**Background**
A school robotics team enters a two-minute driving game played indoors on carpet. The game's largest score comes from one big, light ball, which must be picked up off the floor and placed high. The team needs a radio-driven competition robot. One robot will be built.

**Goals**
- Pick a ball of 762 mm diameter and 1.5 kg off the floor, with the driver up to 75 mm off centre.
- Lift the ball's middle to at least 2.4 m.
- Carry the ball from the floor at one end of the robot to a release over the other end, with its middle at least 1.6 m up, within 5 s and without turning round.
- Catch hold of a horizontal field bar of 42 mm diameter, 2.3 m up. The robot need not lift itself.
- Drive at 2 m/s or more and turn on the spot on carpet.

**Constraints**
- Rules: at the start the robot fits a box 762 mm long, 914 mm wide and 1,524 mm high. It weighs at most 59 kg with its battery.
- Supply: one sealed 12 V, 18 Ah battery, 181 x 77 x 167 mm, lasts a match and is changed without tools.
- Main current is at most 120 A. One red stop button, reachable from outside, cuts all drives.
- Compressed air, if used, is pumped to 8.3 bar at most and works at 4.1 bar at most.
- The competition's own controller and radio are used. If signal or power is lost, the robot must keep the ball and must not tip over.
- Bought parts and material: at most 3,500 dollars. The team's own labour is free.

# The design

**What the ball and the box demand**

The ball's middle lies 381 mm above the floor, and about 710 mm from the robot's middle when the ball touches the base. At the other extreme it must reach 2.4 m, out of a box only 1.524 m high. The load cases are the ball held out level, a skid turn on carpet, the shoulder motor stalled, and bumps at three times the weight.

**One arm over the top**

A telescopic lift would reach 2.4 m, but the whole robot would have to turn to deliver at the other end. A single arm that swings over a tower does both jobs with one axis.

I put the shoulder 1,465 mm up. From there a ball on the floor is 622 mm out and 1,084 mm down, 1,250 mm in all. The arm is 587 mm to the wrist, then about 653 mm to the ball at a fixed 10° pitch. At 65° below level the prongs close 17 mm above the ball's middle.

For the start, the arm folds over the far end to 64° below level, with its hooks turned inward. The shoulder stands 88 mm off the middle of the base, so the hook tips lie 382 mm from the middle. With a central shoulder at the same angle they would lie at 470 mm, and the robot would be 843 mm long.

**A short, wide base that can turn**

The robot steers by driving its sides at different speeds, so the tyres scrub. With wheels of 305 mm, a wheelbase of 442 mm and a track of 836 mm, friction of 0.75 and 54 kg, each side pushes 0.75 x 54 x 9.81 x 0.221 / 0.836 = 105 N. That is 16 N m at the wheels, or 5.6 N m at a motor geared 3:1 at 95 %. Driving along the box's long side instead would need a 609 mm wheelbase and 9.4 N m.

The cost limit points to drill gearmotors, one a side: 450 rpm, 25 N m stalled at 133 A. Held to 40 A each gives 7.5 N m, which covers the short base and not the long one. Through 15 and 45 teeth the wheels turn at 150 rpm, or 2.4 m/s.

Each motor drives a C45 shaft in two ball bearings, so chain pull stays off the gearbox. If one chain carries everything, 7.5 N m at 22.9 mm radius is 327 N, acting 34 mm beyond the bearing. Bending and torsion combine to about 65 MPa in the 12.7 mm shaft.

The wheels run on fixed 42CrMo4 axles with 20 mm shanks. These slide in slots in the 6 mm side plates to set the chains. A bump taken by one wheel, 3 x 54 x 9.81 = 1,590 N at 72 mm, bends a shank at 146 MPa, well under its yield.

**Frame and tower in welded tube**

For one robot, sawn 6061 tube and TIG welding need only simple jigs. They also suit the budget better than machined or cast structures. The frame is mainly 25.4 mm square tube with 1.6 mm walls. M6 bolts through tube pass 10 mm crush sleeves, welded in and dressed flush. Flat metal parts are laser cut, and the seats for the axle, the housings and the gears are bored afterwards.

The stalled shoulder puts 200 N m into the motor's side of the tower. One upright tube a side would bend at 200 / 1,137 mm³ = 176 MPa, while welded 6061 yields at about 115. Two legs a side, 134 mm apart at the head, take it as at most 1.5 kN of push and pull. As they spread to 500 mm at the feet, they also bend: with hinged feet by 200 x (1 - 134 / 500) / 2 = 73 N m each, or 64 MPa. A leg 1,179 mm long buckles at about 7 kN. The tower therefore has four legs, bolted at the feet so that it comes off.

**Shoulder: torque, speed and the last half millimetre**

The ball held out level gives 1.5 x 9.81 x 1.23 = 18 N m. The arm and prongs add an estimated 26, so I design for 45 N m. A van-door worm gearmotor gives 75 rpm free, 8 N m for a whole match and 35 N m stalled. At 6:1 and 95 % it must give 7.9 N m; at 4:1 it would need 11.8. Under that load the arm still moves at 58° a second.

A 6:1 chain of the drive's pitch needs a 72-tooth sprocket of about 220 mm, which would push the shoulder down some 55 mm. One millimetre of slack would also be 12 mm at the prong tips. A spur pair of module 1.5 has a wheel of only 110 mm, and its 0.2 mm of backlash is about 5 mm at the tips.

The 12-tooth pinion needs profile shift against undercut. Taking the same shift off the wheel brings its tip radius from 55.5 to 54.98 mm. The box's lid is 59 mm above the shoulder, so 4 mm are left for errors of building.

At stall the teeth carry 200 / 0.054 = 3.7 kN. That is about 330 MPa at the wheel's tooth root, above the yield of 6061, so the wheel is 42CrMo4, its teeth to be induction-hardened. The pinion is 16MnCr5, to be case-hardened; the model notes neither treatment yet. It runs in two needle bearings and takes only torque from the motor, through a 10 mm square. The bronze bush in the arm gear sees about 13 MPa.

A potentiometer reads the angle. Reed switches close at both ends of travel, with rubber pads just beyond.

**Two prongs that give way together**

Two cylinders could move the prongs separately, but one is cheaper and lighter. I pin one 20 mm cylinder between the prongs and leave the pair free to swing sideways when it meets a ball or a goal. Two crossed springs bring it back with an estimated 24 N m a radian. A ball held overhead topples the pair with about 15.

Pulling, the cylinder gives 264 mm² x 0.41 MPa = 108 N, or 24 N m at each hinge. The springs add about 16, so the pinch is 40 / 0.64 = 62 N a side. Friction of 0.12 holds the ball at rest; the prongs' grip on its skin is to be measured.

The 200 mm stroke opens the prongs from about 410 to 1,000 mm at the ball. A 160 mm stroke from the same closed position would stop at 870, and the driver's error asks for 912.

Each prong is bent 19.05 mm tube in a milled knuckle with two bronze bushes. A laser-cut 4 mm hook on each tip has a throat of about 65 mm for the field bar.

**Power, air and their leads**

The two drives, the shoulder and the controller take 40 + 40 + 30 + 1 = 111 A with each branch at its rating; the compressor's 10 A would make it 121 A, so the controller must hold it off while the drives pull hard, a rule the model lacks yet. A current sensor in each motor's branch lets the controller hold it to that rating. All of it passes a 120 A breaker, whose red button stands 10 mm out of the deck.

The valve shuts both sides of the cylinder when it has no current. The worm holds the arm, with electrical braking while there is power. The drive controllers coast, so a lost signal does not brake the robot.

Wires and air climb the near steep leg, and sensor leads climb the far one through a plug. Two hoses loop round the shoulder, run inside the four-rail arm and hang in a slack loop under the wrist.

**Building and servicing it**

1. Weld frame, tower and arm; bore both arm cheeks in line afterwards.
2. Fill the plywood electronics board on the bench and slide it in from the side.
3. Fit shafts, side plates, motors, axles, wheels and chains.
4. Bolt on the tower, then the shoulder drive and the arm.
5. Fit prongs, cylinder and springs; run leads and hoses; fit the deck, then the battery.

The deck is in two halves with a 230 mm gap. The battery lifts out through it after two wing nuts and a plug.

**Check against the brief**

- Ball pick-up: met; about 120 mm of error either side.
- Ball height: met, 2.70 m.
- Over the top: 223° at 58° a second is 3.8 s plus starting and stopping, with release at 1.82 m. Met by calculation; to be timed.
- Field bar: met, about 2.59 m. The shoulder cannot lift the robot.
- Speed: met, 2.4 m/s unloaded, and 2 m/s against 154 N of drag, over a quarter of the weight. Turning: met by calculation; to be tested on carpet.
- Width: met, 909 of 914 mm.
- Length: 755 mm with prongs splayed and 760 mm with them shut. Shut prongs and an axle at the end of its slot would make 764 mm, so the start is made with prongs splayed, which keeps it to 760 mm as drawn. But 0.1° of arm angle moves the tips 2 mm, so the limit of 762 isn't secured: it must be measured folded, and the leg pads trimmed if it is over. The limp hose loop must be tucked in.
- Height: met as drawn, 1,520 mm. I allow 1 mm of error in the frame, 2 mm in the tower and 1 mm in the tyres, which the 4 mm under the lid just cover. With the shoulder 4 mm higher only 0.02 mm would be left, and welding alone can use that up. The tower's feet are welded on last, with the shoulder held at its height. To be measured on the built robot; if it is too high, the legs must be shortened.
- Mass: an estimated 54 kg of the 59 allowed, too close for a guess; the pieces must be added up before release, and the robot is to be weighed.
- Battery: two minutes at 111 A is 3.7 Ah; even a third of the 18 Ah, at so high a current, is 6. Met, and the change is tool-free.
- Main current: 111 A with each branch at its rating, met only with the compressor held off. The controller holds the drives to 40 A each and the shoulder to 30 A; without its own sensor a stalled shoulder could draw more until its breaker opened. This costs some stall torque, but tower and teeth are still sized for the full 200 N m. To be tested.
- Stop button: met; it stands out of the deck and cuts the feed to every motor.
- Controller and radio: met, both are the competition's types.
- Air: pumping met. The switch opens at 6.9 bar. If it fails, the relief valve opens at 7.5 bar and passes the compressor's whole 22 l/min by 8.25; one that opened at 8.6 would let the tanks go over the limit. Above the working pressure the tanks store 0.6 x (6.9 - 4.1) = 1.7 l of free air, where 8.3 bar would give 2.5. The regulator is set to 4.1 bar, with no margin, so the working limit stays open: it must be set lower and the pinch worked out again.
- Lost signal or power: the ball is kept, as the shut valve holds the pinch. Whether the worm alone holds the arm is to be tested; if it creeps, the motor needs a brake. Tipping is to be tested. With the ball held out, the short base tips at an estimated 2.8 m/s², so the controller ramps at 2.
- Cost: not costed, so 3,500 dollars isn't shown to suffice; the parts list must be priced before release. Drill and door motors, stock tube and a single cylinder help.

Other trade-offs: without a counterbalance the shoulder motor works right at its match rating, 7.9 of 8 N m with an estimated arm. That stays open: the arm must be weighed, and a counterbalance added if it is heavier. The wheels have no encoders, and the chains run open. Fingers can be drawn in there, so guarding is missed so far: each side needs a fixed cover over its chains and sprockets. It has only 6 mm between the outer chain and the tyre, and the axles must still slide, so its fit there has to be worked out. The model that follows still lacks these covers, and that holds up its release.

design.py (build123d, millimetres) builds the pieces and their assembly, and ends with product, the parts list, where each made piece names the folder of its shop programs. Its other words: bodies: what moves as one, the first standing still; joins: how the copies of a body hold; joints: a tree, each at 0 in the pose drawn; flexible: thin and springy; stops: copies that meet at the end of a range; loops: pins that close a linkage; couples: gears, screws, belts and cables; rolls: how it runs on the floor; springs: their two ends; cables: drawn only; order: each copy with the way it comes from, and how far; show: about six seconds of the product at work; along: threaded on before the wire is fixed; yearly: how many are made in a year; spec: the ratings, loads, sizes and flows of such a product; drives: what moves each axis; tools: tool points with their payload. Part 1 of 4:

FILE: design.py
"""Competition robot: a skid-steer base, a four-legged tower and an arm that swings over the top, with two pneumatic prongs.

x runs from the sign end to the arm's working end, y along the axles (near side -y), z up.
"""
import math
from collections import namedtuple

from build123d import *


X, Y, Z = Vector(1, 0, 0), Vector(0, 1, 0), Vector(0, 0, 1)
ON = (Align.CENTER, Align.CENTER, Align.MIN)
UNDER = (Align.CENTER, Align.CENTER, Align.MAX)
Drilled = namedtuple("Drilled", "at along d depth kind blind pitch", defaults=("plain", False, 0))  # kind: plain, ream, bore or tap
Sawn = namedtuple("Sawn", "length w h holes start end", defaults=((), (0, 0), (0, 0)))  # ends: mitre and bevel
Turned = namedtuple("Turned", "start outside inside", defaults=((),))  # steps along z: (diameter, where it ends)


def sin(degrees):
    return math.sin(math.radians(degrees))


def cos(degrees):
    return math.cos(math.radians(degrees))


def tan(degrees):
    return math.tan(math.radians(degrees))


def bearing_of(x, y):
    return math.degrees(math.atan2(y, x))


def polar(r, degrees):
    return r * cos(degrees), r * sin(degrees)


# Stock and standard holes
TUBE, RAIL, THIN_TUBE, WALL = 25.4, 19.05, 12.7, 1.6  # square tube: 1, 3/4 and 1/2 inch
PLATE, SIGN_T = 6, 3  # thicknesses
M3_HOLE, M5_HOLE, M6_HOLE, VENT = 3.4, 5.5, 6.6, 3
M4_HOLE, EAR_HOLE = 4.5, 4  # the second for tapping screws 3.5
PILOT_35, WOOD_PILOT = 2.8, 2.3  # for tapping screws 3.5 in aluminium, and in plywood
NUT_HOLE, NUT_HEAD, NUT_HEAD_D = 6, 0.8, 9  # M4 rivet nuts take the screws in thin tube; what is screwed on stands on their heads
COARSE = {3: 0.5, 4: 0.7, 5: 0.8, 6: 1, 8: 1.25, 12: 1.75}
PORT, PORT_PITCH, PORT_DEEP, TAPER_OUT = 9.73, 0.907, 8, 1  # G1/8 ports; the taper thread R1/8 of a fitting is tight with so much of it still out
BREAK, DRILL_POINT = 0.5, 118  # lead-in on turned ends and bores
SLIP, PLAY, TIGHT = 0.02, 0.05, 0.02  # a located fit, a running fit, and how much a seat grips a ball bearing
BUSH_OVER, SPIGOT_PLAY = 0.03, 0.03  # a sintered bush is sold so much over its H7 seat, and its bore closes to H7 there; a spigot in a bored hole
SLEEVE_D, SLEEVE_L = 10, TUBE - WALL  # crush sleeves where bolts pass through tube, welded in on a pin and dressed flush

# Base frame
FRAME_L, FRAME_W, LOW_Z, TOP_Z = 650, 680, 110, 284
END_X, SIDE_Y, INNER_Y, BATTERY_POST_Y = (FRAME_L - TUBE) / 2, (FRAME_W - TUBE) / 2, 210, 112  # the inner rails carry tower, motors and board
FRAME_BOTTOM, FRAME_TOP = LOW_Z - TUBE / 2, TOP_Z + TUBE / 2
PLUG_RAIL_X, BUMPER_L, BUMPER_Z, GUARD_Z = -130, 724, 200, 208
DECK_L, DECK_W, DECK_GAP, DECK_T, DECK_CORNER = 654, 748, 230, 4, 6
DECK_SCREW_X, DECK_SCREW_Y = 150, (135, 310)
END_PLATE_Y, END_PLATE_W, END_PLATE_H, END_PLATE_SCREW = 138, 215, 85, 90
LAMP, LAMP_T, LAMP_Z, LAMP_SCREW, LAMP_LEAD = 44, 8, 268, 15, (-10, -13)
BREAKER_AT, BREAKER, BREAKER_SCREW_Y, BREAKER_STUD_Y = (-272, -152), (48, 72, 32), 28, 16  # the main breaker hangs under the deck at the sign end
BREAKER_PLATE_T, BREAKER_PLATE_W, BREAKER_Z = 4, 76, FRAME_TOP - 6
BUTTON_D, BUTTON_IN, BUTTON_FOOT, BUTTON_PROUD, BUTTON_HOLE = 30, 6, (34, 2), 10, 36  # its red stop button stands out of the red deck
BUTTON_H = FRAME_TOP + NUT_HEAD + DECK_T + BUTTON_PROUD - BREAKER_Z

# Wheels and chain drive
WHEEL_D, TYRE_W, RIM_D, RIM_INSIDE, WHEELBASE, TRACK = 305, 50, 217, 186, 442, 836
AXLE_Z, HUB_D, SPOKES, SPOKE_W = WHEEL_D / 2, 62, 3, 26
SPOKE_ANGLES, SPOKE_SWEEP = (90, 135), (110, 10)  # as the two wheels of a side stand; radii at hub and rim
R10 = (15.875, 34.925, 8.73)  # wheel bearing: bore, outside, width
FR8, FR8_FLANGE = (12.7, 28.575, 7.94), (31.1, 1.57)  # shaft bearing
BEARING_PROUD, BEARING_GAP = 2, 36.5
HUB_IN = TRACK / 2 - TYRE_W / 2
HUB_OUT = HUB_IN - BEARING_PROUD + 2 * R10[2] + BEARING_GAP
PLATE_OUT, PLATE_IN = FRAME_W / 2 + PLATE, FRAME_W / 2 - TUBE - PLATE
CHAIN_PITCH, ROLLER, CHAIN_INNER, CHAIN_LINK, CHAIN_PIN, CHAIN_W, CHAIN_H, CHAIN_PLATE = 9.525, 6.35, 5.72, 8.53, 3.28, 13.5, 8.26, 1.05  # 06B-1
CLIP_LINK, CLIP_PINS, CLIP = 5, 2, (7, 0.8)  # the connecting link: which it is, how much longer its pins are on one side, and its spring clip
CHAIN_LINKS, DRIVE_TEETH, WHEEL_TEETH = 78, 15, 45
CHAIN_Y = (358.5, 378)  # the chains pass the side plate and each other at 6 mm and the tyre at 8; the clips face away from each other
SPROCKET_T, SPROCKET_BORE, SPROCKET_PCD, SPROCKET_SCREWS, SPROCKET_WINDOW = 5, 30, 47.6, 6, (45, 28)
DRIVE_HUB_D, DRIVE_HUB_END, DRIVE_SET_Y = 34, 398, 391


def pitch_radius(teeth):
    return CHAIN_PITCH / 2 / sin(180 / teeth)


def chain_slope(centres):
    return math.degrees(math.asin((pitch_radius(WHEEL_TEETH) - pitch_radius(DRIVE_TEETH)) / centres))


def chain_centres():
    """The distance between the sprockets at which the chain closes."""
    centres = WHEELBASE / 2
    for _ in range(8):
        slope = chain_slope(centres)
        centres = (CHAIN_LINKS - DRIVE_TEETH * (0.5 - slope / 180) - WHEEL_TEETH * (0.5 + slope / 180)) * CHAIN_PITCH / 2 / cos(slope)
    return centres


CHAIN_C = chain_centres()
CHAIN_DIP = math.degrees(math.acos(WHEELBASE / 2 / CHAIN_C))
SHAFT_Z = AXLE_Z + CHAIN_C * sin(CHAIN_DIP)
CHAIN_RUN = CHAIN_C * cos(chain_slope(CHAIN_C)) / CHAIN_PITCH  # a straight run, in pitches
CHAIN_PHASE = (chain_slope(CHAIN_C) - CHAIN_DIP) * DRIVE_TEETH / 360  # puts a roller on top of the drive sprocket
AXLE_SHANK, AXLE_COLLAR, AXLE_THREAD, AXLE_THREAD_L, AXLE_RELIEF, CAP_SCREW = 20, 21, 12, 23, (9.4, 3), 8  # fixed axle
AXLE_FOOT, AXLE_SLOT_W, CHAIN_SET = (32, 4), AXLE_SHANK + 0.2, (-1, 4)  # the axles slide so far in their slots to set the chains
HUB_CAP_D, HUB_CAP_T, SPACER_D, SPACER_BORE = 42, 5, 60, 25
SIDE_BOLTS = [(x, LOW_Z) for x in (-245, -70, 70, 245)] + [(x, TOP_Z) for x in (-36, 36)]  # clear of the chains' runs
SIDE_PLATE_HALF, SIDE_PLATE_WAIST, PILLAR_HALF, LEAD_HOLE = 258, 178, 48, 12  # behind the wheels
SIDE_WINDOWS = [(x, 148, 32) for x in (-170, -125, -80, 80, 125, 170)]  # x, z, diameter
SHAFT_D, SHAFT_START, KEY, KEY_L, KEYWAY_DEEP, KEYWAY_TOP = FR8[0], 275, 3.2, 20, 1.8, 7.9  # 1/8 inch keys
KEY_Y = (259, 290, 385)  # in the spindle, under the coupling, under the sprocket
COUPLING_D, COUPLING_START, SHAFT_SPACER_D, HUB_BORE = 28, 245, 17, SHAFT_D + 1.5 * SLIP
HOUSING_D, HOUSING_SEAT, SHAFT_SHOULDER_D = 44, 36, 16  # both bearings of a shaft sit in one bore, and the housing centres both side plates
NOSE_Y, NOSE_D, NOSE_L, SPINDLE_L, GEARBOX_D, GEARBOX_L, CAN_D, CAN_L, DRILL_RATIO = 220, 43, 23, 51, 56, 58, 44, 70, 42  # 43 mm drill collar
SADDLE_T, SADDLE_W, SADDLE_GAP, SADDLE_BOLTS_X, CLAMP_W, CLAMP_H, CLAMP_SCREW_Y = 16, 38, 1, (-29, -11), 30, 74, 29
SADDLE_HOLE = 8  # wide, so that the motor is lined up on its shaft before the bolts are tightened

# Tower
FOOT_X, HEAD_X, HEAD_Y, SHOULDER_X, SHOULDER_Z, HEAD_TUBE_H = (-234, 266), (18, 152), 96, 88, 1465, 38.1  # the arm gear stays 4 mm under the starting box's lid
ANGLE, ANGLE_T, BRACKET_L, FOOT_BOLT = 38.1, 3.2, 56, 18  # foot bracket
FOOT_Z, HEAD_Z = FRAME_TOP + ANGLE_T, SHOULDER_Z - HEAD_TUBE_H / 2
LEAN = bearing_of(HEAD_Z - FOOT_Z, INNER_Y - HEAD_Y)  # of each side, inward
RAKE = [bearing_of(HEAD_Z - FOOT_Z, head - foot) for foot, head in zip(FOOT_X, HEAD_X)]
HEAD_PLATE_Y = HEAD_Y - TUBE / 2 - PLATE
HEAD_BOLT_X, HEAD_PLATE_HALF, HEAD_PLATE_UP = 52, 64, 24
SIGN_Z, SIGN_W, SIGN_H, SIGN_SCREW_Y = 845, 230, 285, 90
NUMBER_Z, NUMBER_SCREW_Z = (1095, 1240), (1110, 1200)
SHELF_X, SHELF_Z, SHELF_L, SHELF_W, SHELF_T, VALVE_X = 128, 1186, 80, 150, 2, 80  # the valve
SHELF_SCREW_Y = (-60, 60)
PAD_D, PAD_H, LEG_PAD_Z = 20, 10, 905  # rubber pads just past both ends of the swing
TIE_Z, BUNDLE = {-1: (520, 740, 960), 1: (480, 790, 1050, 1265)}, 14  # ties on the near and the far steep leg, and the room for wires in them
SENSOR_PLUG_Z, SENSOR_PLUG_L = 690, 60

# Shoulder
ARM_UP, ARM_LOWEST, ARM_FOLDED = 8, -67, 244  # degrees above level at the working end; folded, the robot is within the 762 x 914 x 1,524 starting box
PICK_UP = -65  # here the prongs lie round the middle of a ball that touches the base
PIVOT_D, PIVOT_PLAY, BUSH_D, BUSH_L, BUSH_FLANGE = 19.05, 0.08, 25.4, 16, (32, 3)  # 3/4 inch axle and bushes
COLLAR_D, COLLAR_T, PIVOT_L = 32, 12, 248
MODULE, PINION_TEETH, GEAR_TEETH, SHIFT, BACKLASH, PRESSURE_ANGLE = 1.5, 12, 72, 0.35, 0.1, 20
SENSOR_MODULE, SENSOR_PINION_TEETH, SENSOR_TEETH = 1, 18, 90
GEAR_C, SENSOR_C = MODULE * (PINION_TEETH + GEAR_TEETH) / 2, SENSOR_MODULE * (SENSOR_PINION_TEETH + SENSOR_TEETH) / 2
GEAR_T, SENSOR_T, GEAR_HUB_D, GEAR_SPIGOT_D, GEAR_BOLT_R, GEAR_BOLT_ANGLES = 18, 8, 36, 40, 36, (30, 150, 210, 330)
GEAR_WINDOW, GEAR_WINDOW_R = 18, 31
BOSS_D, BOSS_T = 84, 2  # a boss on each gear keeps its teeth and its pinion clear of the arm's cheek
END_FLOAT, SHIM = 0.1, (20, 28, 1)  # a side; the shims are picked at assembly to suit the welded tower and arm
PINION_FACE, PINION_L, SQUARE, SQUARE_ROOT_R = 20, 80, 10, 1  # the pinion's square end takes the motor's torque
HK1512, NEEDLES, NEEDLE_D, CUP_WALL, CUP_SUNK = (15, 21, 12), 20, 2, 1, 0.2  # the pinion's two needle bearings: bore, outside, width
THRUST_WASHER, CIRCLIP_GROOVE, CIRCLIP_T, CIRCLIP_EDGE = (15.1, 28, 1), (14.3, 1.1), 1, 1.2  # AS 1528 and DIN 471 15 x 1
CARRIER_D, CARRIER_FLANGE, CARRIER_OUT = 30, (86, 8), 25  # the pinion's housing, between head plate and motor
MOTOR_HUB_D, MOTOR_STANDOFF, MOTOR_BOLT_R, MOTOR_BOLT_ANGLES = 18, 21, 36, (30, 150, 270)
MOTOR_PLUG, MOTOR_PLUG_AT = (15, 22, 18), -61
WORM_BOX_D, WORM_BOX_T, WORM_OFFSET, MOTOR_CAN_D, MOTOR_CAN = 76, 30, -26, 58, (-26, -44, -130)  # flange, can, end
WORM_D, WORM_RATIO, ROTOR_D, ROTOR_SHAFT = 11, 50, 38, 8  # inside the worm motor
POT_D, POT_L, POT_BUSH, POT_SHAFT, POT_SHAFT_L, SENSOR_HUB_D, SENSOR_HUB_L = 22, 19, 10, 6, 28, 15, 8  # angle sensor
REED_D, REED_L, REED_GAP, MAGNET_D, MAGNET_T = 8, 28, 5, 8, 3  # limit switches
REED_SEES = 10  # each is screwed in until it closes at the end of the swing, with the magnet still 10 degrees off

# Arm
ARM, ARM_BACK, WRIST_X, WRIST_PITCH = 96, 18, 587, 10
RAIL_AT = (ARM - RAIL) / 2
STRUT_X, ROOT_STRUT_X, HOSE_TIE_X = (255, 490), 70, (200, 440)
CHEEK_T, CHEEK_R, CHEEK_L, GUSSET_T, GUSSET_START, GUSSET_WINDOW = 4, 44, 85, 3, 505, (40, 20)
GEAR_Y = ARM / 2 + CHEEK_T + BOSS_T  # where the teeth of the gears and their pinions begin
GEAR_HUB_L = HEAD_PLATE_Y - SHIM[2] - END_FLOAT - BUSH_FLANGE[1] - GEAR_Y
CROSS_L, CROSS_H, CROSS_POST_Y = 386, 100, 88
CROSS_GAP = CROSS_H - 2 * TUBE

# Prongs
HINGE_Y, SPLAY, PRONG_BEND = 170, 20, 25  # the tips are parallel on the 762 mm ball
HINGE_PIN, PIN_UNDER, HINGE_BUSH, HINGE_FLANGE, HINGE_FLOAT = 10, 0.04, (16, 10), (22, 3), 0.6  # shoulder screws are f9
KNUCKLE_H = CROSS_GAP - 2 * HINGE_FLANGE[1] - HINGE_FLOAT
KNUCKLE_BARREL, KNUCKLE_NOSE, KNUCKLE_TAIL, KNUCKLE_TAIL_H, KNUCKLE_FILLET = 14, 62, 56, 16, 6
STOP_AT, STOP_PIN, STOP_PIN_L = (-49, 5.5), 8, 70  # a pin in the knuckle's tail meets both cross bars
PRONG_WALL, BALL_AT = 2.4, 640  # the wall, and the middle of a gripped ball from the hinges
PRONG_D, PRONG_START, PRONG_BOLT, PRONG_KINK, PRONG_TIP, PRONG_BEND_R, PRONG_SEAT = 19.05, 22, 45, 495, 250, 80, 19.2
# X, y and radius, from the kink
HOOK_CORNERS = [(52, -13, 3), (PRONG_TIP, -13, 3), (PRONG_TIP, 13, 3), (157, 13, 12), (104, 106, 55), (22, 115, 6), (21, 87, 6), (98, 78, 32), (92, 13, 22), (52, 13, 3)]
HOOK_T, HOOK_BOLTS = 4, (75, 205)
LUG_AT, LUG_REACH, LUG_W, LUG_H, LUG_BACK, LUG_SLOT, LUG_SLOT_FROM, LUG_PIN = 222, 42, 20, 30, 15, 16.4, 22, 8
CYLINDER_BORE, STROKE, BARREL_D, CYLINDER_CAP, ROD_D, EYE_R, EYE_W, ROD_EYE_L = 20, 200, 21.3, (27, 16), 8, 11, 16, 36  # ISO 6432
CYLINDER_L, ROD_OUT, ROD_THREAD, THIN_NUT = STROKE + 71, 24, 20, 4  # rear pivot to shoulder; shoulder to thread, drawn in
SPRING_AT, SPRING_WIRE, SPRING_D, SPRING_COILS, SPRING_FREE = 73, 3.2, 26, 49, 206  # two crossed springs of 1.8 N/mm centre the prongs
TAB_AT, TAB_W, TAB_T, TAB_HOLE = (33, 107), 16, 4, 6  # each is hooked into a tab on the other side of the cross frame
WRAP_AT, WRAP_L = (125, -200), 20  # the hoses are bound together at the bottom of their loop


def lug_pin(station, splay=SPLAY):
    """Where the pin of a far lug lies in the cross frame."""
    return Vector(station * cos(splay) + LUG_REACH * sin(splay), HINGE_Y + station * sin(splay) - LUG_REACH * cos(splay))


LUG_U, LUG_Y, _ = lug_pin(LUG_AT)
EXTENDED = 2 * LUG_Y - CYLINDER_L - ROD_OUT - THIN_NUT - ROD_EYE_L  # how far the piston is out as drawn
SPRING_LINE = lug_pin(SPRING_AT) - Vector(TAB_AT[0], -TAB_AT[1], (CROSS_H + TAB_T) / 2)  # of the far spring, from its tab to its lug
HOOK_IN_TAB, HOOK_ON_PIN = TAB_HOLE / 2 - 0.9, LUG_PIN / 2 + 0.1  # from the middle of the hole, and of the pin, to the inside of the slanting hook
SPRING_L = SPRING_LINE.length - HOOK_IN_TAB + HOOK_ON_PIN + 2 * SPRING_WIRE  # as fitted; like the free length, over the hooks

# Electronics board and what stands on it
BOARD_L, BOARD_W, BOARD_T, BOARD_BOLT_X, EAR_T = 590, 444, 12, (-190, 232), 4
BOARD_Z = LOW_Z + TUBE / 2 + BOARD_T
BATTERY, BATTERY_X, BATTERY_POST, BATTERY_ROD = (77, 181, 167), -250, (26, 72), (-14, 99)  # 12 V 18 Ah
TRAY_T, TRAY_L, TRAY_H, TRAY_PLAY, HOLD_DOWN_W, HOLD_DOWN_T, ROD_L, ROD_BELOW = 2, 224, 35, 2.5, 25, 3, 210, 11
TRAY_SIDE_L, TRAY_TAB, TRAY_EAR = 170, (0, 36), (-36, -4)  # the end tab and the ear beside it, across the tray
Unit = namedtuple("Unit", "size ears spots")  # the case, its screw holes, and where the copies stand
CURRENT_SENSOR = Unit((40, 30, 10), [(0, -21), (0, 21)], [(-65, -75), (-65, 75), (-65, 15)])  # near drive, far drive, shoulder
PANEL = Unit((60, 130, 16), [(0, -72), (0, 72)], [(-160, 0)])
GROUND_BAR = Unit((24, 120, 14), [(0, -67), (0, 67)], [(0, 0)])
SPEED_CONTROLLER = Unit((70, 50, 14), [(-20, -31), (20, 31)], [(85, -85), (85, 0), (85, 85)])
RELAY = Unit((56, 40, 20), [(-15, -26), (15, 26)], [(85, -170), (85, 170)])
CONTROLLER = Unit((95, 160, 30), [(x, y) for x in (-35, 35) for y in (-86, 86)], [(232, -115)])
BACKUP_PACK = Unit((28, 60, 30), [(0, -36), (0, 36)], [(150, -170)])
COMPRESSOR = Unit((60, 150, EAR_T), [(x, y) for x in (-22, 22) for y in (-66, 66)], [(255, 74)])
MANIFOLD = Unit((38.1, 196, 25.4), [(13, -33), (13, 33)], [(170, 92)])
SENSOR_BOARD = Unit((46, 76, 1.6), [(x, y) for x in (-18, 18) for y in (-33, 33)], [(152, -75)])
TANK_CLIP = Unit((16, 54, 2), [(0, -35), (0, 35)], [(x, y) for y in (-160, 160) for x in (-245, -135)])
BOARD_UNITS = [CURRENT_SENSOR, PANEL, GROUND_BAR, SPEED_CONTROLLER, RELAY, CONTROLLER, BACKUP_PACK, COMPRESSOR, MANIFOLD, SENSOR_BOARD, TANK_CLIP]
BRANCH_Y, STUD_Y, COIL_STUD_Y, TERMINAL_H, TERMINAL_X, TERMINAL_Y, SHUNT_X = (-30, -15, 0, 15, 30, 45), -48, 55, 8, 28, 10, 13
SPEED_PLUS, RELAY_PLUS = 1, -1  # the side in y of the 12 V terminal on every speed controller and on every relay, with ground beside it
SOCKET_X, SOCKET_Y = (-36, 0, 36), (-60, -36, -12, 12, 36, 60)
BOARD_HOLE = 3.2
HEADERS = {"controller": (11, -16), "angle": (11, 14), "lowest": (-11, -18), "folded": (-11, 0), "pressure": (-11, 18)}
STANDOFF_H, MOUNT_H, TANK_D, TANK_L = 6, 8, 50, 200
MANIFOLD_BORE_X, GALLERY_D = -4, 8.5
MANIFOLD_PORTS = {"inlet": -82, "vent": -52, "relief": -21, "gauge": 11, "switch": 47, "regulator": 82}  # each fitting turns clear of its neighbours
PLUG, PLUG_Y, PLUG_POLE, PLUG_SCREW = (16, 37, 42), 20, 8, 24
POST_SIZE, BOOT_WALL = (12, 14, 12), 2
RADIO, RADIO_Y = (50, 110, 22), -35
VALVE, COIL_L, VALVE_OUTLET, VALVE_EXHAUST, VALVE_SCREWS = (80, 27, 18), 38, 9.5, 16, [(-8, -9), (8, -9)]
ELBOW_RISE, ELBOW_REACH, ELBOW_HOLE, HOSE, HOSE_IN = 14, 21, 16, 6, 17


# Tubes as sawn and drilled: each lies along x about its middle
def across(x, size=TUBE, d=M6_HOLE, kind="plain"):
    return Drilled((x, size / 2, 0), -Y, d, size + 2, kind)


def down(x, size=TUBE, d=M6_HOLE, kind="plain"):
    return Drilled((x, 0, size / 2), -Z, d, size + 2, kind)


def one_wall(x, side, d, size=TUBE):
    return Drilled(X * x + side * size / 2, -side, d, 2 * WALL)


def sleeved(x, side):
    """A bolt hole through both walls, opened on one side to let a crush sleeve in."""
    return [one_wall(x, side, SLEEVE_D + 0.2), one_wall(x, -side, M6_HOLE)]


def all_sleeved(spots):
    return [hole for x, side in spots for hole in sleeved(x, side)]


def leg_point(end, side, z):
    """The middle of a leg at height z. end: 0 at the sign, 1 at the working end."""
    return Vector(FOOT_X[end] + (z - FOOT_Z) * tan(RAKE[end]), side * (INNER_Y - (z - FOOT_Z) * tan(LEAN)), z)


def leg_plane(end, side):
    """A leg's own axes: x up its length, y square to its side of the tower."""
    foot, head = leg_point(end, side, FOOT_Z), leg_point(end, side, HEAD_Z)
    up = (head - foot).normalized()
    return Plane((foot + head) / 2, x_dir=up, z_dir=up.cross(Vector(0, cos(LEAN), side * sin(LEAN))))


def leg_station(end, z):
    return (z - (FOOT_Z + HEAD_Z) / 2) / leg_plane(end, 1).x_dir.Z


def leg(end, side):
    own = leg_plane(end, side)
    level = (-bearing_of(own.x_dir.Z, own.y_dir.Z), -bearing_of(own.x_dir.Z, own.z_dir.Z))
    holes = [one_wall(leg_station(end, z), Y * side, NUT_HOLE) for z in NUMBER_SCREW_Z]
    holes += [one_wall(leg_station(end, LEG_PAD_Z), Z, NUT_HOLE)] if end == 0 else []
    return Sawn(2 * leg_station(end, HEAD_Z), TUBE, TUBE, holes, level, level)


def tower_bar(z, between, holes):
    """Across the tower, between tubes of that size."""
    return Sawn(2 * leg_point(0, 1, z).Y - between / cos(LEAN), RAIL, RAIL, holes, (0, LEAN), (0, -LEAN))


def arm_rail(z):
    return Sawn(ARM_BACK + WRIST_X - z * tan(WRIST_PITCH), RAIL, RAIL, end=(0, -WRIST_PITCH))


INSIDE_L = FRAME_L - 2 * TUBE
LAMP_NUTS = [one_wall(x, -Y, NUT_HOLE) for x in (-LAMP_SCREW, LAMP_SCREW)]
DECK_NUTS = [one_wall(s * y, Z, NUT_HOLE) for s in (-1, 1) for y in DECK_SCREW_Y]
RADIO_SCREWS = [RADIO_Y + s * (RADIO[1] / 2 + 6) for s in (-1, 1)]
LOWER_END_RAIL = Sawn(FRAME_W, TUBE, TUBE)
SIGN_END_RAIL = Sawn(FRAME_W, TUBE, TUBE, LAMP_NUTS + DECK_NUTS + [one_wall(-END_PLATE_Y + s * END_PLATE_SCREW, -Y, NUT_HOLE) for s in (-1, 1)])
RADIO_END_RAIL = Sawn(FRAME_W, TUBE, TUBE, LAMP_NUTS + DECK_NUTS + [one_wall(y, Z, NUT_HOLE) for y in RADIO_SCREWS])
SIDE_SLEEVES = {z: [(x, Y) for x, level in SIDE_BOLTS if level == z] for z in (LOW_Z, TOP_Z)}
LOWER_SIDE_RAIL = Sawn(INSIDE_L, TUBE, TUBE, all_sleeved(SIDE_SLEEVES[LOW_Z]))
UPPER_SIDE_RAIL = Sawn(INSIDE_L, TUBE, TUBE, all_sleeved(SIDE_SLEEVES[TOP_Z]) + [one_wall(s * DECK_SCREW_X, Z, NUT_HOLE) for s in (-1, 1)])
LOWER_INNER_SLEEVES = {s: [(s * x, Y * s) for x in SADDLE_BOLTS_X] + [(x, Z) for x in BOARD_BOLT_X] for s in (-1, 1)}
UPPER_INNER_SLEEVES = {s: [(s * x, Y * s) for x in SADDLE_BOLTS_X] + [(x + k * FOOT_BOLT, Y * -s) for x in FOOT_X for k in (-1, 1)] for s in (-1, 1)}
LOWER_INNER_RAILS = {s: Sawn(INSIDE_L, TUBE, TUBE, all_sleeved(spots)) for s, spots in LOWER_INNER_SLEEVES.items()}
UPPER_INNER_RAILS = {s: Sawn(INSIDE_L, TUBE, TUBE, all_sleeved(spots)) for s, spots in UPPER_INNER_SLEEVES.items()}
PLUG_RAIL = Sawn(2 * INNER_Y - TUBE, TUBE, TUBE, [one_wall(PLUG_Y + s * PLUG_SCREW, -Y, NUT_HOLE) for s in (-1, 1)])
POST = Sawn(TOP_Z - LOW_Z - TUBE, TUBE, TUBE, [one_wall(0, Y, VENT)])
BUMPER_BAR = Sawn(BUMPER_L, RAIL, RAIL)
GUARD_BAR = Sawn(2 * INNER_Y + TUBE, THIN_TUBE, THIN_TUBE)
LEGS = {(end, side): leg(end, side) for end in (0, 1) for side in (-1, 1)}
HEAD_ENDS = [leg_point(end, 1, SHOULDER_Z).X + way * (TUBE / 2 + 1) for end, way in enumerate((-1, 1))]
HEAD_MID = sum(HEAD_ENDS) / 2
HEAD_SLEEVES = {s: [(SHOULDER_X - HEAD_MID + k * HEAD_BOLT_X, Y * -s) for k in (-1, 1)] for s in (-1, 1)}
HEAD_TUBES = {s: Sawn(HEAD_ENDS[1] - HEAD_ENDS[0], TUBE, HEAD_TUBE_H, [across(SHOULDER_X - HEAD_MID, d=PIVOT_D + 0.45)] + all_sleeved(spots), (0, RAKE[0]), (0, RAKE[1]))
    for s, spots in HEAD_SLEEVES.items()}
SIGN_BAR = tower_bar(SIGN_Z, TUBE, [one_wall(s * SIGN_SCREW_Y, -Y, NUT_HOLE, RAIL) for s in (-1, 1)])
SHELF_BAR = tower_bar(SHELF_Z, RAIL, [one_wall(y, Z, NUT_HOLE, RAIL) for y in SHELF_SCREW_Y] + [one_wall(s * RAIL_AT, -Y, NUT_HOLE, RAIL) for s in (-1, 1)])
SIDE_RAKE = [bearing_of(1, tan(rake) * cos(LEAN)) for rake in RAKE]  # of the legs, within their leaning side
SIDE_BAR_ENDS = [leg_point(end, 1, SHELF_Z).X + way * TUBE / 2 / cos(SIDE_RAKE[end]) for end, way in enumerate((1, -1))]
SIDE_BAR = Sawn(SIDE_BAR_ENDS[1] - SIDE_BAR_ENDS[0], RAIL, RAIL, [one_wall(0, -Z, VENT, RAIL)], (0, SIDE_RAKE[0]), (0, SIDE_RAKE[1]))
UPPER_ARM_RAIL, LOWER_ARM_RAIL = arm_rail(RAIL_AT), arm_rail(-RAIL_AT)
ARM_STRUT = Sawn(ARM - 2 * RAIL, RAIL, RAIL, [one_wall(0, Y, VENT, RAIL)])
CROSS_BAR = Sawn(CROSS_L, TUBE, TUBE, [down(s * HINGE_Y, d=HINGE_PIN + 0.2) for s in (-1, 1)])
CROSS_POST = Sawn(CROSS_GAP, RAIL, RAIL, [one_wall(0, Y, VENT, RAIL)])
BRACKET_HOLES = [Drilled((s * FOOT_BOLT, 0, ANGLE_T + TUBE / 2), Y, M6_HOLE, 2 * ANGLE_T) for s in (-1, 1)]


# Turned pieces
def tip_diameter(module, teeth, shift=0):
    return module * (teeth + 2 + 2 * shift)


def wheel_spacer(chain_y):
    length = HUB_IN - chain_y - SPROCKET_T / 2
    return Turned(1 - SPROCKET_T, [(SPROCKET_BORE - 0.2, 0), (SPACER_D, length)], [(SPACER_BORE, length - BEARING_PROUD - 0.5), (R10[1] + 0.2, length)])


def gear_blank(tip, width):
    """z = 0 is the inner end of the teeth."""
    return Turned(0.5 - CHEEK_T - BOSS_T, [(GEAR_SPIGOT_D - SPIGOT_PLAY, -BOSS_T), (BOSS_D, 0), (tip, width), (GEAR_HUB_D, GEAR_HUB_L)], [(BUSH_D, GEAR_HUB_L)])


CRUSH_SLEEVE = Turned(0, [(SLEEVE_D, SLEEVE_L)], [(M6_HOLE, SLEEVE_L)])
AXLE_NECK = PLATE_IN - PLATE_OUT + 1
AXLE_END = HUB_OUT - PLATE_OUT - 0.5
AXLE = Turned(AXLE_NECK - AXLE_THREAD_L - 1, [(AXLE_THREAD, AXLE_NECK - AXLE_RELIEF[1]), (AXLE_RELIEF[0], AXLE_NECK), (AXLE_SHANK, 0), AXLE_FOOT,
    (AXLE_COLLAR, HUB_IN - BEARING_PROUD - PLATE_OUT), (R10[0] - SLIP, AXLE_END)])
AXLE_TAP = Drilled((0, 0, AXLE_END), -Z, CAP_SCREW, 18, "tap", True)
AXLE_SLEEVE = Turned(0, [(AXLE_FOOT[0], TUBE)], [(AXLE_SHANK + 0.5, TUBE)])
BEARING_SPACER = Turned(0, [(AXLE_COLLAR, BEARING_GAP)], [(round(R10[0]) + 0.5, BEARING_GAP)])
HUB_CAP = Turned(0, [(AXLE_COLLAR, 1), (HUB_CAP_D, HUB_CAP_T)], [(CAP_SCREW + 0.5, HUB_CAP_T)])
LONG_SPACER, SHORT_SPACER = [wheel_spacer(y) for y in CHAIN_Y]
SPROCKET_HOLES = [polar(SPROCKET_PCD / 2, 360 * k / SPROCKET_SCREWS) for k in range(SPROCKET_SCREWS)]
SHAFT_SHOULDERS = (PLATE_IN - FR8_FLANGE[1] + FR8[2], PLATE_OUT + FR8_FLANGE[1] - FR8[2])  # the inner faces of its bearings
SHAFT = Turned(0, [(d, y - SHAFT_START) for d, y in zip((SHAFT_D + TIGHT / 2, SHAFT_SHOULDER_D, SHAFT_D + TIGHT / 2), (*SHAFT_SHOULDERS, DRIVE_HUB_END))])
BEARING_HOUSING = Turned(-PLATE, [(HOUSING_SEAT - SPIGOT_PLAY, 0), (HOUSING_D, TUBE), (HOUSING_SEAT - SPIGOT_PLAY, TUBE + PLATE)], [(FR8[1] - TIGHT, TUBE + PLATE)])
SHAFT_SPACER_L = CHAIN_Y[0] - SPROCKET_T / 2 - PLATE_OUT - FR8_FLANGE[1]
SHAFT_SPACER = Turned(0, [(SHAFT_SPACER_D, SHAFT_SPACER_L)], [(SHAFT_D + 0.3, SHAFT_SPACER_L)])
COUPLING_L = PLATE_IN - FR8_FLANGE[1] - COUPLING_START
COUPLING = Turned(0, [(COUPLING_D, COUPLING_L - 2), (SHAFT_SPACER_D, COUPLING_L)], [(HUB_BORE, COUPLING_L)])
COUPLING_HOLES = [Drilled((COUPLING_D / 2, 0, y - COUPLING_START), -X, 5, COUPLING_D / 2 - 3, "tap") for y in KEY_Y[:2]]
PIVOT = Turned(-PIVOT_L / 2, [(PIVOT_D - PIVOT_PLAY, PIVOT_L / 2)])
ARM_GEAR = gear_blank(tip_diameter(MODULE, GEAR_TEETH, -SHIFT), GEAR_T)
SENSOR_GEAR = gear_blank(tip_diameter(SENSOR_MODULE, SENSOR_TEETH), SENSOR_T)
GEAR_BOLTS = [polar(GEAR_BOLT_R, a) for a in GEAR_BOLT_ANGLES]
ARM_GEAR_HOLES = [Drilled((*p, GEAR_T), -Z, M6_HOLE, GEAR_T + BOSS_T + 2) for p in GEAR_BOLTS]
ARM_GEAR_HOLES += [Drilled((0, s * GEAR_WINDOW_R, GEAR_T), -Z, GEAR_WINDOW, GEAR_T + BOSS_T + 2) for s in (-1, 1)]
SENSOR_GEAR_HOLES = [Drilled((*p, SENSOR_T), -Z, M6_HOLE, SENSOR_T + BOSS_T + 2) for p in GEAR_BOLTS]
SENSOR_GEAR_HOLES += [Drilled((GEAR_BOLT_R, 0, SENSOR_T), -Z, MAGNET_D + 0.1, MAGNET_T, blind=True)]
CARRIER_IN = GEAR_Y + PINION_FACE + THRUST_WASHER[2] + END_FLOAT - HEAD_PLATE_Y - PLATE  # z = 0 is the head plate's outer face
CARRIER = Turned(CARRIER_IN, [(CARRIER_D - SPIGOT_PLAY, 0), CARRIER_FLANGE, (CARRIER_D, CARRIER_OUT)], [(HK1512[1] - TIGHT, CARRIER_OUT)])
GROOVE_AT = HEAD_PLATE_Y + PLATE + CARRIER_OUT + THRUST_WASHER[2] - GEAR_Y
PINION = Turned(0, [(tip_diameter(MODULE, PINION_TEETH, SHIFT), PINION_FACE), (HK1512[0], PINION_L)])
SQUARE_L = PINION_L - GROOVE_AT - CIRCLIP_GROOVE[1] - CIRCLIP_EDGE
SENSOR_PINION = Turned(0, [(tip_diameter(SENSOR_MODULE, SENSOR_PINION_TEETH), SENSOR_T), (SENSOR_HUB_D, SENSOR_T + SENSOR_HUB_L)],
    [(POT_SHAFT + PLAY, SENSOR_T + SENSOR_HUB_L)])
SENSOR_SET_HOLE = Drilled((SENSOR_HUB_D / 2, 0, SENSOR_T + SENSOR_HUB_L / 2), -X, 3, SENSOR_HUB_D / 2 - 2, "tap")

# Holes that are drilled, reamed or tapped in plates and blocks
SIDE_LAMP_HOLES = [Drilled((s * LAMP_SCREW, TOP_Z, PLATE), -Z, PILOT_35, PLATE + 2) for s in (-1, 1)]
BEARING_SEAT = Drilled((0, SHAFT_Z, PLATE), -Z, HOUSING_SEAT, PLATE + 2, "bore")
PIVOT_SEAT, CARRIER_SEAT = Drilled((0, 0, PLATE), -Z, PIVOT_D, PLATE + 2, "bore"), Drilled((0, -GEAR_C, PLATE), -Z, CARRIER_D, PLATE + 2, "bore")
GEAR_SEAT = Drilled((0, 0, CHEEK_T), -Z, GEAR_SPIGOT_D, CHEEK_T + 2, "bore")  # bored in line through both cheeks of the welded arm
HEAD_BOLTS = [(s * HEAD_BOLT_X, 0) for s in (-1, 1)]
REED_SPOTS = [polar(GEAR_BOLT_R, a) for a in (ARM_LOWEST - REED_SEES, ARM_FOLDED + REED_SEES)]
REED_HOLES = [Drilled((*p, PLATE), -Z, REED_D, PLATE + 3, "tap") for p in REED_SPOTS]
MOTOR_BOLTS = [polar(MOTOR_BOLT_R, a) for a in MOTOR_BOLT_ANGLES]
CARRIER_HOLES = [Drilled((*p, CARRIER_FLANGE[1]), -Z, M6_HOLE, CARRIER_FLANGE[1] + 2) for p in MOTOR_BOLTS]
SADDLE_BOLTS = [(x, z - SHAFT_Z) for x in SADDLE_BOLTS_X for z in (LOW_Z, TOP_Z)]
SADDLE_HOLES = [Drilled((*p, SADDLE_T), -Z, SADDLE_HOLE, SADDLE_T + 2) for p in SADDLE_BOLTS]
SADDLE_TAPS = [Drilled((-SADDLE_GAP / 2, s * CLAMP_SCREW_Y, SADDLE_T / 2), -X, 6, 17, "tap", True) for s in (-1, 1)]
CLAMP_HOLES = [Drilled((CLAMP_W + SADDLE_GAP / 2, s * CLAMP_SCREW_Y, SADDLE_T / 2), -X, M6_HOLE, CLAMP_W + 2) for s in (-1, 1)]
KNUCKLE_HOLES = [Drilled((0, 0, KNUCKLE_H / 2), -Z, HINGE_BUSH[0], KNUCKLE_H + 2, "ream"),
    Drilled((*STOP_AT, KNUCKLE_TAIL_H / 2), -Z, STOP_PIN, KNUCKLE_TAIL_H + 2),
                 Drilled((KNUCKLE_NOSE, 0, 0), -X, PRONG_SEAT, KNUCKLE_NOSE - PRONG_START, blind=True), down(PRONG_BOLT, d=M5_HOLE)]
LUG_HOLES = [Drilled((LUG_W / 2, 0, 0), -X, PRONG_SEAT, LUG_W + 2), down(0, LUG_H, M5_HOLE), Drilled((0, -LUG_REACH, LUG_H / 2), -Z, LUG_PIN + PLAY, LUG_H + 2, "ream")]
MANIFOLD_HOLES = [Drilled((MANIFOLD_BORE_X, s * MANIFOLD.size[1] / 2, MANIFOLD.size[2] / 2), Y * -s, PORT, PORT_DEEP, "tap", True, PORT_PITCH) for s in (-1, 1)]
MANIFOLD_HOLES += [Drilled((MANIFOLD_BORE_X, y, MANIFOLD.size[2]), -Z, PORT, PORT_DEEP, "tap", True, PORT_PITCH) for y in MANIFOLD_PORTS.values()]
MANIFOLD_HOLES += [Drilled((MANIFOLD_BORE_X, s * MANIFOLD.size[1] / 2, MANIFOLD.size[2] / 2), Y * -s, GALLERY_D, MANIFOLD.size[1] / 2 + 1) for s in (-1, 1)]
MANIFOLD_HOLES += [Drilled((*p, MANIFOLD.size[2]), -Z, EAR_HOLE, MANIFOLD.size[2] + 2) for p in MANIFOLD.ears]
BOARD_PILOTS = [(x + dx, y + dy) for unit in BOARD_UNITS for x, y in unit.spots for dx, dy in unit.ears]
BATTERY_RODS = [(BATTERY_X + BATTERY_ROD[0], s * BATTERY_ROD[1]) for s in (-1, 1)]
BOARD_BOLTS = [(x, s * INNER_Y) for x in BOARD_BOLT_X for s in (-1, 1)]
DECK_SCREWS = [(s * END_X, y) for s in (-1, 1) for y in DECK_SCREW_Y] + [(s * DECK_SCREW_X, SIDE_Y) for s in (-1, 1)]
DECK_HOLES = [Drilled((*p, DECK_T), -Z, 5, DECK_T + 2) for p in DECK_SCREWS]
BUTTON_IN_DECK = (BREAKER_AT[0], -BREAKER_AT[1])  # the near half lies turned over
DECK_NOTCH_W, DECK_NOTCH_END = BRACKET_L + 6, INNER_Y - TUBE / 2 - ANGLE_T + ANGLE + 3
HOOK_HOLES = [Drilled((x, 0, HOOK_T), -Z, M5_HOLE, HOOK_T + 2) for x in HOOK_BOLTS]


# Features that many pieces share
def drill(*holes):
    """Cuts holes in the piece that is being built; a blind one ends in the drill's point, and is drilled four pitches past its thread."""
    for hole in holes:
        core, deep = core_of(hole)
        with Locations(Plane(hole.at, z_dir=hole.along)):
            Cylinder(hole.d / 2, hole.depth, align=ON, mode=Mode.SUBTRACT)
            if hole.kind in ("ream", "bore") and not hole.blind:
                Cone(hole.d / 2 + BREAK, hole.d / 2, BREAK, align=ON, mode=Mode.SUBTRACT)
            if hole.blind:
                Cylinder(core / 2, deep, align=ON, mode=Mode.SUBTRACT)
                with Locations((0, 0, deep)):
                    Cone(core / 2, 0, core / 2 / tan(DRILL_POINT / 2), align=ON, mode=Mode.SUBTRACT)


def core_of(hole):
    """Diameter and depth of the drilling under a thread or a reamed hole."""
    pitch = hole.pitch or COARSE.get(hole.d, 0)
    if hole.kind == "tap":
        return round(hole.d - pitch + 0.001, 1), hole.depth + 4 * pitch * hole.blind
    if hole.kind == "ream":
        return round(hole.d - 0.3, 1), hole.depth + hole.blind
    return hole.d, hole.depth


def outline(corners):
    """A flat face through corners (x, y, radius)."""
    with BuildSketch() as flat:
        Polygon(*[corner[:2] for corner in corners], align=None)
        for x, y, radius in corners:
            if radius:
                fillet(flat.vertices().sort_by_distance((x, y, 0))[0], radius)
    return flat.sketch


def mirrored(right):
    return right + [(-x, y, radius) for x, y, radius in reversed(right)]


def contour(start, steps, way):
    """The points (diameter, z) of an outside (way 1) or a bore (way -1), with its corners broken."""
    points, z = [], start
    for k, (d, end) in enumerate(steps):
        before, after = [way * (d - steps[j][0]) if 0 <= j < len(steps) else math.inf for j in (k - 1, k + 1)]
        first, last = [min(BREAK, step / 2) if step > 0 else 0 for step in (before, after)]
        points += [(d - way * 2 * first, z), (d, z + first), (d, end - last), (d - way * 2 * last, end)]
        z = end
    return [p for k, p in enumerate(points) if not k or math.dist(p, points[k - 1]) > 1e-6]


def half_section(points):
    """The face that is revolved about z, through points (diameter, z)."""
    with BuildSketch(Plane.XZ) as half:
        Polygon(*[(d / 2, z) for d, z in points], align=None)
    return half.sketch


def turned_section(piece):
    bore = contour(piece.start, piece.inside, -1) if piece.inside else [(0, piece.start), (0, piece.outside[-1][1])]
    return half_section(contour(piece.start, piece.outside, 1) + bore[::-1])


def turned(piece, *holes):
    with BuildPart() as part:
        revolve(turned_section(piece), Axis.Z)
        drill(*holes)
    return part.part


def tube(piece):
    with BuildPart() as part:
        with BuildSketch(Plane.YZ):
            Rectangle(piece.w, piece.h)
            Rectangle(piece.w - 2 * WALL, piece.h - 2 * WALL, mode=Mode.SUBTRACT)
        extrude(amount=piece.length / 2 + piece.h, both=True)
        for way, (mitre, bevel) in ((-1, piece.start), (1, piece.end)):
            split(bisect_by=Plane(X * way * piece.length / 2, z_dir=Vector(1, -tan(mitre), -tan(bevel)) * way), keep=Keep.BOTTOM)
        drill(*piece.holes)
    return part.part


def bores(d, spots):
    """Round holes right through the flat piece that is being built."""
    with Locations(*spots):
        Hole(d / 2)


def sprocket_face(teeth):
    """Tooth form to ISO 606, with a gap on +x."""
    pitch_r, seat, flank, span = pitch_radius(teeth), 0.505 * ROLLER, 0.12 * ROLLER * (teeth + 2), 70 - 45 / teeth
    tip_r = pitch_r + 0.2 * CHAIN_PITCH
    end = Vector(pitch_r - seat * cos(span), seat * sin(span))
    centre = Vector(pitch_r - (seat + flank) * cos(span), (seat + flank) * sin(span))
    turn = bearing_of(centre.X, centre.Y) - math.degrees(math.acos((centre.length**2 + tip_r**2 - flank**2) / (2 * centre.length * tip_r)))
    tip = Vector(*polar(tip_r, turn))
    middle = centre + ((end + tip) / 2 - centre).normalized() * flank
    low = [Vector(p.X, -p.Y) for p in (tip, middle, end)]
    arcs = [low, (low[2], X * (pitch_r - seat), end), (end, middle, tip), (tip, Vector(*polar(tip_r, 180 / teeth)), Vector(*polar(tip_r, 360 / teeth - turn)))]
    return Face(Wire([Edge.make_three_point_arc(*[p.rotate(Axis.Z, 360 * k / teeth) for p in arc]) for k in range(teeth) for arc in arcs]))


def tooth_gaps(module, teeth, shift=0):
    """All that the hob takes from round an involute spur gear, with a tooth on +x."""
    pitch_r = module * teeth / 2
    base_r, root_r, outer_r = pitch_r * cos(PRESSURE_ANGLE), pitch_r - module * (1.25 - shift), pitch_r + module * (1.1 + shift)
    thickness = module * (math.pi / 2 + 2 * shift * tan(PRESSURE_ANGLE)) - BACKLASH

    def involute(r):
        angle = math.acos(min(base_r / r, 1))
        return math.tan(angle) - angle

    def flank(r):
        return Vector(*polar(r, math.degrees(thickness / 2 / pitch_r + involute(pitch_r) - involute(r))))

    def opposite(p):
        return Vector(p.X, -p.Y).rotate(Axis.Z, 360 / teeth)

    low_r = root_r + 0.3 * module
    side = [flank(low_r + (outer_r - low_r) * k / 5) for k in range(6)]
    floor = Vector(*polar(root_r, 180 / teeth))
    back = [opposite(p) for p in side[::-1]]
    pitch = [Edge.make_line(Vector(side[-1].X, -side[-1].Y), side[-1]), Edge.make_spline(side[::-1]), Edge.make_three_point_arc(side[0], floor, back[-1]),
        Edge.make_spline(back[::-1])]
    return Face(Wire.make_circle(outer_r + module), [Wire([edge.rotate(Axis.Z, 360 * k / teeth) for k in range(teeth) for edge in pitch])])


def geared(section, width, module, teeth, shift, holes):
    with BuildPart() as gear:
        revolve(section, Axis.Z)
        drill(*holes)
        extrude(tooth_gaps(module, teeth, shift), amount=width, dir=Z, mode=Mode.SUBTRACT)
    return gear.part


# Base frame: welded square tube
def make_lower_end_rail():
    return tube(LOWER_END_RAIL)


def make_sign_end_rail():
    return tube(SIGN_END_RAIL)


def make_radio_end_rail():
    return tube(RADIO_END_RAIL)


def make_lower_side_rail():
    return tube(LOWER_SIDE_RAIL)


def make_upper_side_rail():
    return tube(UPPER_SIDE_RAIL)


def make_near_lower_inner_rail():
    return tube(LOWER_INNER_RAILS[-1])


def make_far_lower_inner_rail():
    return tube(LOWER_INNER_RAILS[1])


def make_near_upper_inner_rail():
    return tube(UPPER_INNER_RAILS[-1])


def make_far_upper_inner_rail():
    return tube(UPPER_INNER_RAILS[1])


def make_plug_rail():
    return tube(PLUG_RAIL)


def make_post():
    return tube(POST)


def make_bumper_bar():
    return tube(BUMPER_BAR)


def make_guard_bar():
    return tube(GUARD_BAR)


def make_crush_sleeve():
    return turned(CRUSH_SLEEVE)


def make_deck():
    """Notched for the tower's feet, so that it slides out sideways with the tower standing."""
    inner, outer, half = DECK_GAP / 2, DECK_W / 2, DECK_NOTCH_W / 2
    notches = [corner for x in FOOT_X for corner in ((x - half, inner, 4), (x - half, DECK_NOTCH_END, 4), (x + half, DECK_NOTCH_END, 4), (x + half, inner, 4))]
    with BuildPart() as deck:
        extrude(outline(notches + mirrored([(DECK_L / 2, inner, DECK_CORNER), (DECK_L / 2, outer, DECK_CORNER)])), amount=DECK_T, dir=Z)
        drill(*DECK_HOLES)
    return deck.part


def make_button_deck():
    """The near half: a bay beside one notch lets the stop button through."""
    with BuildPart() as deck:
        add(make_deck())
        bores(BUTTON_HOLE, [BUTTON_IN_DECK])
    return deck.part


def make_breaker_plate():
    back = TUBE - FRAME_L / 2 - BREAKER_AT[0]  # the edge that is welded to the end rail
    with BuildPart() as plate:
        extrude(outline([(back, -BREAKER_PLATE_W / 2, 0), (-back, -BREAKER_PLATE_W / 2, 6), (-back, BREAKER_PLATE_W / 2, 6), (back, BREAKER_PLATE_W / 2, 0)]),
            amount=BREAKER_PLATE_T, dir=Z)
        bores(BUTTON_D + 2, [(0, 0)])
        bores(M4_HOLE, [(0, s * BREAKER_SCREW_Y) for s in (-1, 1)])
    return plate.part


def make_end_number_plate():
    with BuildPart() as plate:
        with BuildSketch():
            with Locations((0, TUBE / 2 - END_PLATE_H / 2)):
                RectangleRounded(END_PLATE_W, END_PLATE_H, 3)
        extrude(amount=SIGN_T)
        bores(M4_HOLE, [(s * END_PLATE_SCREW, 0) for s in (-1, 1)])
    return plate.part


# Drive
def make_side_plate():
    with BuildPart() as plate:
        extrude(outline(mirrored([(SIDE_PLATE_HALF, FRAME_BOTTOM, 4), (SIDE_PLATE_HALF, SIDE_PLATE_WAIST, 30), (PILLAR_HALF, SIDE_PLATE_WAIST, 40),
            (PILLAR_HALF, FRAME_TOP, 4)])), amount=PLATE, dir=Z)
        bores(M6_HOLE, SIDE_BOLTS)
        bores(LEAD_HOLE, [(s * LAMP_LEAD[0], LAMP_Z + LAMP_LEAD[1]) for s in (-1, 1)])
        with BuildSketch():
            with Locations(*[(s * (WHEELBASE + sum(CHAIN_SET)) / 2, AXLE_Z) for s in (-1, 1)]):
                SlotCenterToCenter(CHAIN_SET[1] - CHAIN_SET[0], AXLE_SLOT_W)
        extrude(amount=PLATE, mode=Mode.SUBTRACT)
        for x, z, d in SIDE_WINDOWS:
            bores(d, [(x, z)])
        drill(BEARING_SEAT, *SIDE_LAMP_HOLES)
    return plate.part


def make_axle():
    return turned(AXLE, AXLE_TAP)


def make_axle_sleeve():
    return turned(AXLE_SLEEVE)


def make_bearing_spacer():
    return turned(BEARING_SPACER)


def make_hub_cap():
    return turned(HUB_CAP)


def spacer_holes(piece):
    length = piece.outside[-1][1]
    return [Drilled((*spot, length), -Z, M5_HOLE, length + 2) for spot in SPROCKET_HOLES]


def make_long_sprocket_spacer():
    return turned(LONG_SPACER, *spacer_holes(LONG_SPACER))


def make_short_sprocket_spacer():
    return turned(SHORT_SPACER, *spacer_holes(SHORT_SPACER))

def make_wheel_sprocket():
    with BuildPart() as sprocket:
        extrude(sprocket_face(WHEEL_TEETH), amount=SPROCKET_T, dir=Z)
        bores(SPROCKET_BORE, [(0, 0)])
        bores(M5_HOLE, SPROCKET_HOLES)
        with PolarLocations(SPROCKET_WINDOW[0], SPROCKET_SCREWS, 180 / SPROCKET_SCREWS):
            Hole(SPROCKET_WINDOW[1] / 2)
    return sprocket.part


def keyways(*spots):
    """Sunk keyways on the +x side of a shaft along z."""
    with BuildSketch(Plane.YZ.offset(SHAFT_D / 2 - KEYWAY_DEEP)) as slots:
        with Locations(*[(0, z) for z in spots]):
            SlotOverall(KEY_L, KEY, rotation=90)
    return slots.sketch


def hub_keyway():
    with Locations((KEYWAY_TOP / 2, 0, 0)):
        Box(KEYWAY_TOP, KEY, 4 * COUPLING_L, mode=Mode.SUBTRACT)


def make_sprocket_shaft():
    with BuildPart() as shaft:
        revolve(turned_section(SHAFT), Axis.Z)
        extrude(keyways(*[y - SHAFT_START for y in KEY_Y[1:]]), amount=KEY, mode=Mode.SUBTRACT)
    return shaft.part


def make_bearing_housing():
    return turned(BEARING_HOUSING)


def make_shaft_spacer():
    return turned(SHAFT_SPACER)


def make_coupling():
    with BuildPart() as coupling:
        revolve(turned_section(COUPLING), Axis.Z)
        hub_keyway()
        drill(*COUPLING_HOLES)
    return coupling.part


def make_motor_saddle():
    with BuildPart() as saddle:
        with BuildSketch():
            with Locations((-(SADDLE_W + SADDLE_GAP) / 2, (LOW_Z + TOP_Z) / 2 - SHAFT_Z)):
                Rectangle(SADDLE_W, FRAME_TOP - FRAME_BOTTOM)
            Circle(NOSE_D / 2, mode=Mode.SUBTRACT)
        extrude(amount=SADDLE_T)
        drill(*SADDLE_HOLES, *SADDLE_TAPS)
    return saddle.part


def make_motor_clamp():
    with BuildPart() as clamp:
        with BuildSketch():
            with Locations(((CLAMP_W + SADDLE_GAP) / 2, 0)):
                Rectangle(CLAMP_W, CLAMP_H)
            Circle(NOSE_D / 2, mode=Mode.SUBTRACT)
        extrude(amount=SADDLE_T)
        drill(*CLAMP_HOLES)
    return clamp.part


# Electronics board, battery holder and air manifold
def make_electronics_board():
    with BuildPart() as board:
        with BuildSketch():
            RectangleRounded(BOARD_L, BOARD_W, 8)
        extrude(amount=BOARD_T)
        bores(M6_HOLE, BOARD_BOLTS + BATTERY_RODS)
        bores(WOOD_PILOT, BOARD_PILOTS)
    return board.part


def channel(inside):
    """The section of the tray between two upstands."""
    with BuildSketch() as section:
        add(outline(mirrored([(inside / 2 + TRAY_T, 0, 2 * TRAY_T), (inside / 2 + TRAY_T, TRAY_H, 0)])))
        add(outline(mirrored([(inside / 2, TRAY_T, TRAY_T), (inside / 2, TRAY_H, 0)])), mode=Mode.SUBTRACT)
    return section.sketch


def make_battery_tray():
    with BuildPart() as tray:
        extrude(Plane.XZ * channel(BATTERY[0] + 2 * TRAY_PLAY), amount=TRAY_SIDE_L / 2, both=True)
        extrude(Plane.YZ.offset(TRAY_TAB[0]) * channel(BATTERY[1] + 2 * TRAY_PLAY), amount=TRAY_TAB[1] - TRAY_TAB[0], dir=X)
        with BuildSketch():
            with Locations((sum(TRAY_EAR) / 2, 0)):
                RectangleRounded(TRAY_EAR[1] - TRAY_EAR[0], TRAY_L, 4)
        extrude(amount=TRAY_T)
        bores(M6_HOLE, [(BATTERY_ROD[0], s * BATTERY_ROD[1]) for s in (-1, 1)])
    return tray.part


def make_battery_hold_down():
    with BuildPart() as bar:
        with BuildSketch():
            RectangleRounded(HOLD_DOWN_W, TRAY_L, 6)
        extrude(amount=HOLD_DOWN_T)
        bores(M6_HOLE, [(0, s * BATTERY_ROD[1]) for s in (-1, 1)])
    return bar.part


def make_air_manifold():
    with BuildPart() as manifold:
        Box(*MANIFOLD.size, align=ON)
        drill(*MANIFOLD_HOLES)
    return manifold.part


def make_sensor_board():
    with BuildPart() as board:
        Box(*SENSOR_BOARD.size, align=ON)
        bores(BOARD_HOLE, SENSOR_BOARD.ears)
    return board.part


# Tower
def make_near_sign_leg():
    return tube(LEGS[0, -1])


def make_far_sign_leg():
    return tube(LEGS[0, 1])


def make_near_steep_leg():
    return tube(LEGS[1, -1])


def make_far_steep_leg():
    return tube(LEGS[1, 1])


def make_foot_bracket():
    with BuildPart() as bracket:
        with BuildSketch(Plane.YZ):
            Polygon((0, 0), (ANGLE, 0), (ANGLE, ANGLE_T), (ANGLE_T, ANGLE_T), (ANGLE_T, ANGLE), (0, ANGLE), align=None)
        extrude(amount=BRACKET_L / 2, both=True)
        drill(*BRACKET_HOLES)
    return bracket.part


def make_near_head_tube():
    return tube(HEAD_TUBES[-1])


def make_far_head_tube():
    return tube(HEAD_TUBES[1])


def make_sign_bar():
    return tube(SIGN_BAR)


def make_shelf_bar():
    return tube(SHELF_BAR)


def make_side_bar():
    return tube(SIDE_BAR)


def head_plate_face(low_half, low):
    return outline(mirrored([(low_half, low, 12), (HEAD_PLATE_HALF, -HEAD_PLATE_UP, 30), (HEAD_PLATE_HALF, HEAD_PLATE_UP, 8)]))


def make_motor_head_plate():
    with BuildPart() as plate:
        extrude(head_plate_face(28, -GEAR_C - MOTOR_BOLT_R - 12), amount=PLATE, dir=Z)
        bores(M6_HOLE, HEAD_BOLTS + [(x, y - GEAR_C) for x, y in MOTOR_BOLTS])
        drill(PIVOT_SEAT, CARRIER_SEAT)
    return plate.part


def make_sensor_head_plate():
    with BuildPart() as plate:
        extrude(head_plate_face(24, -SENSOR_C - 18), amount=PLATE, dir=Z)
        bores(M6_HOLE, HEAD_BOLTS)
        bores(POT_BUSH + 0.2, [(0, -SENSOR_C)])
        drill(PIVOT_SEAT, *REED_HOLES)
    return plate.part


def on_tower_side(end, z, out=0):
    """A point of a leg's outer face, in the plane of that side: x, and the distance up its slope."""
    return leg_point(end, 1, z).X + out, (z - NUMBER_Z[0]) / cos(LEAN)


def make_tower_number_plate():
    edge = TUBE / 2 - 2
    with BuildPart() as plate:
        corners = [(0, NUMBER_Z[0], -edge), (1, NUMBER_Z[0], edge), (1, NUMBER_Z[1], edge), (0, NUMBER_Z[1], -edge)]
        extrude(outline([(*on_tower_side(*corner), 3) for corner in corners]), amount=SIGN_T, dir=Z)
        bores(M4_HOLE, [on_tower_side(end, z) for end in (0, 1) for z in NUMBER_SCREW_Z])
    return plate.part
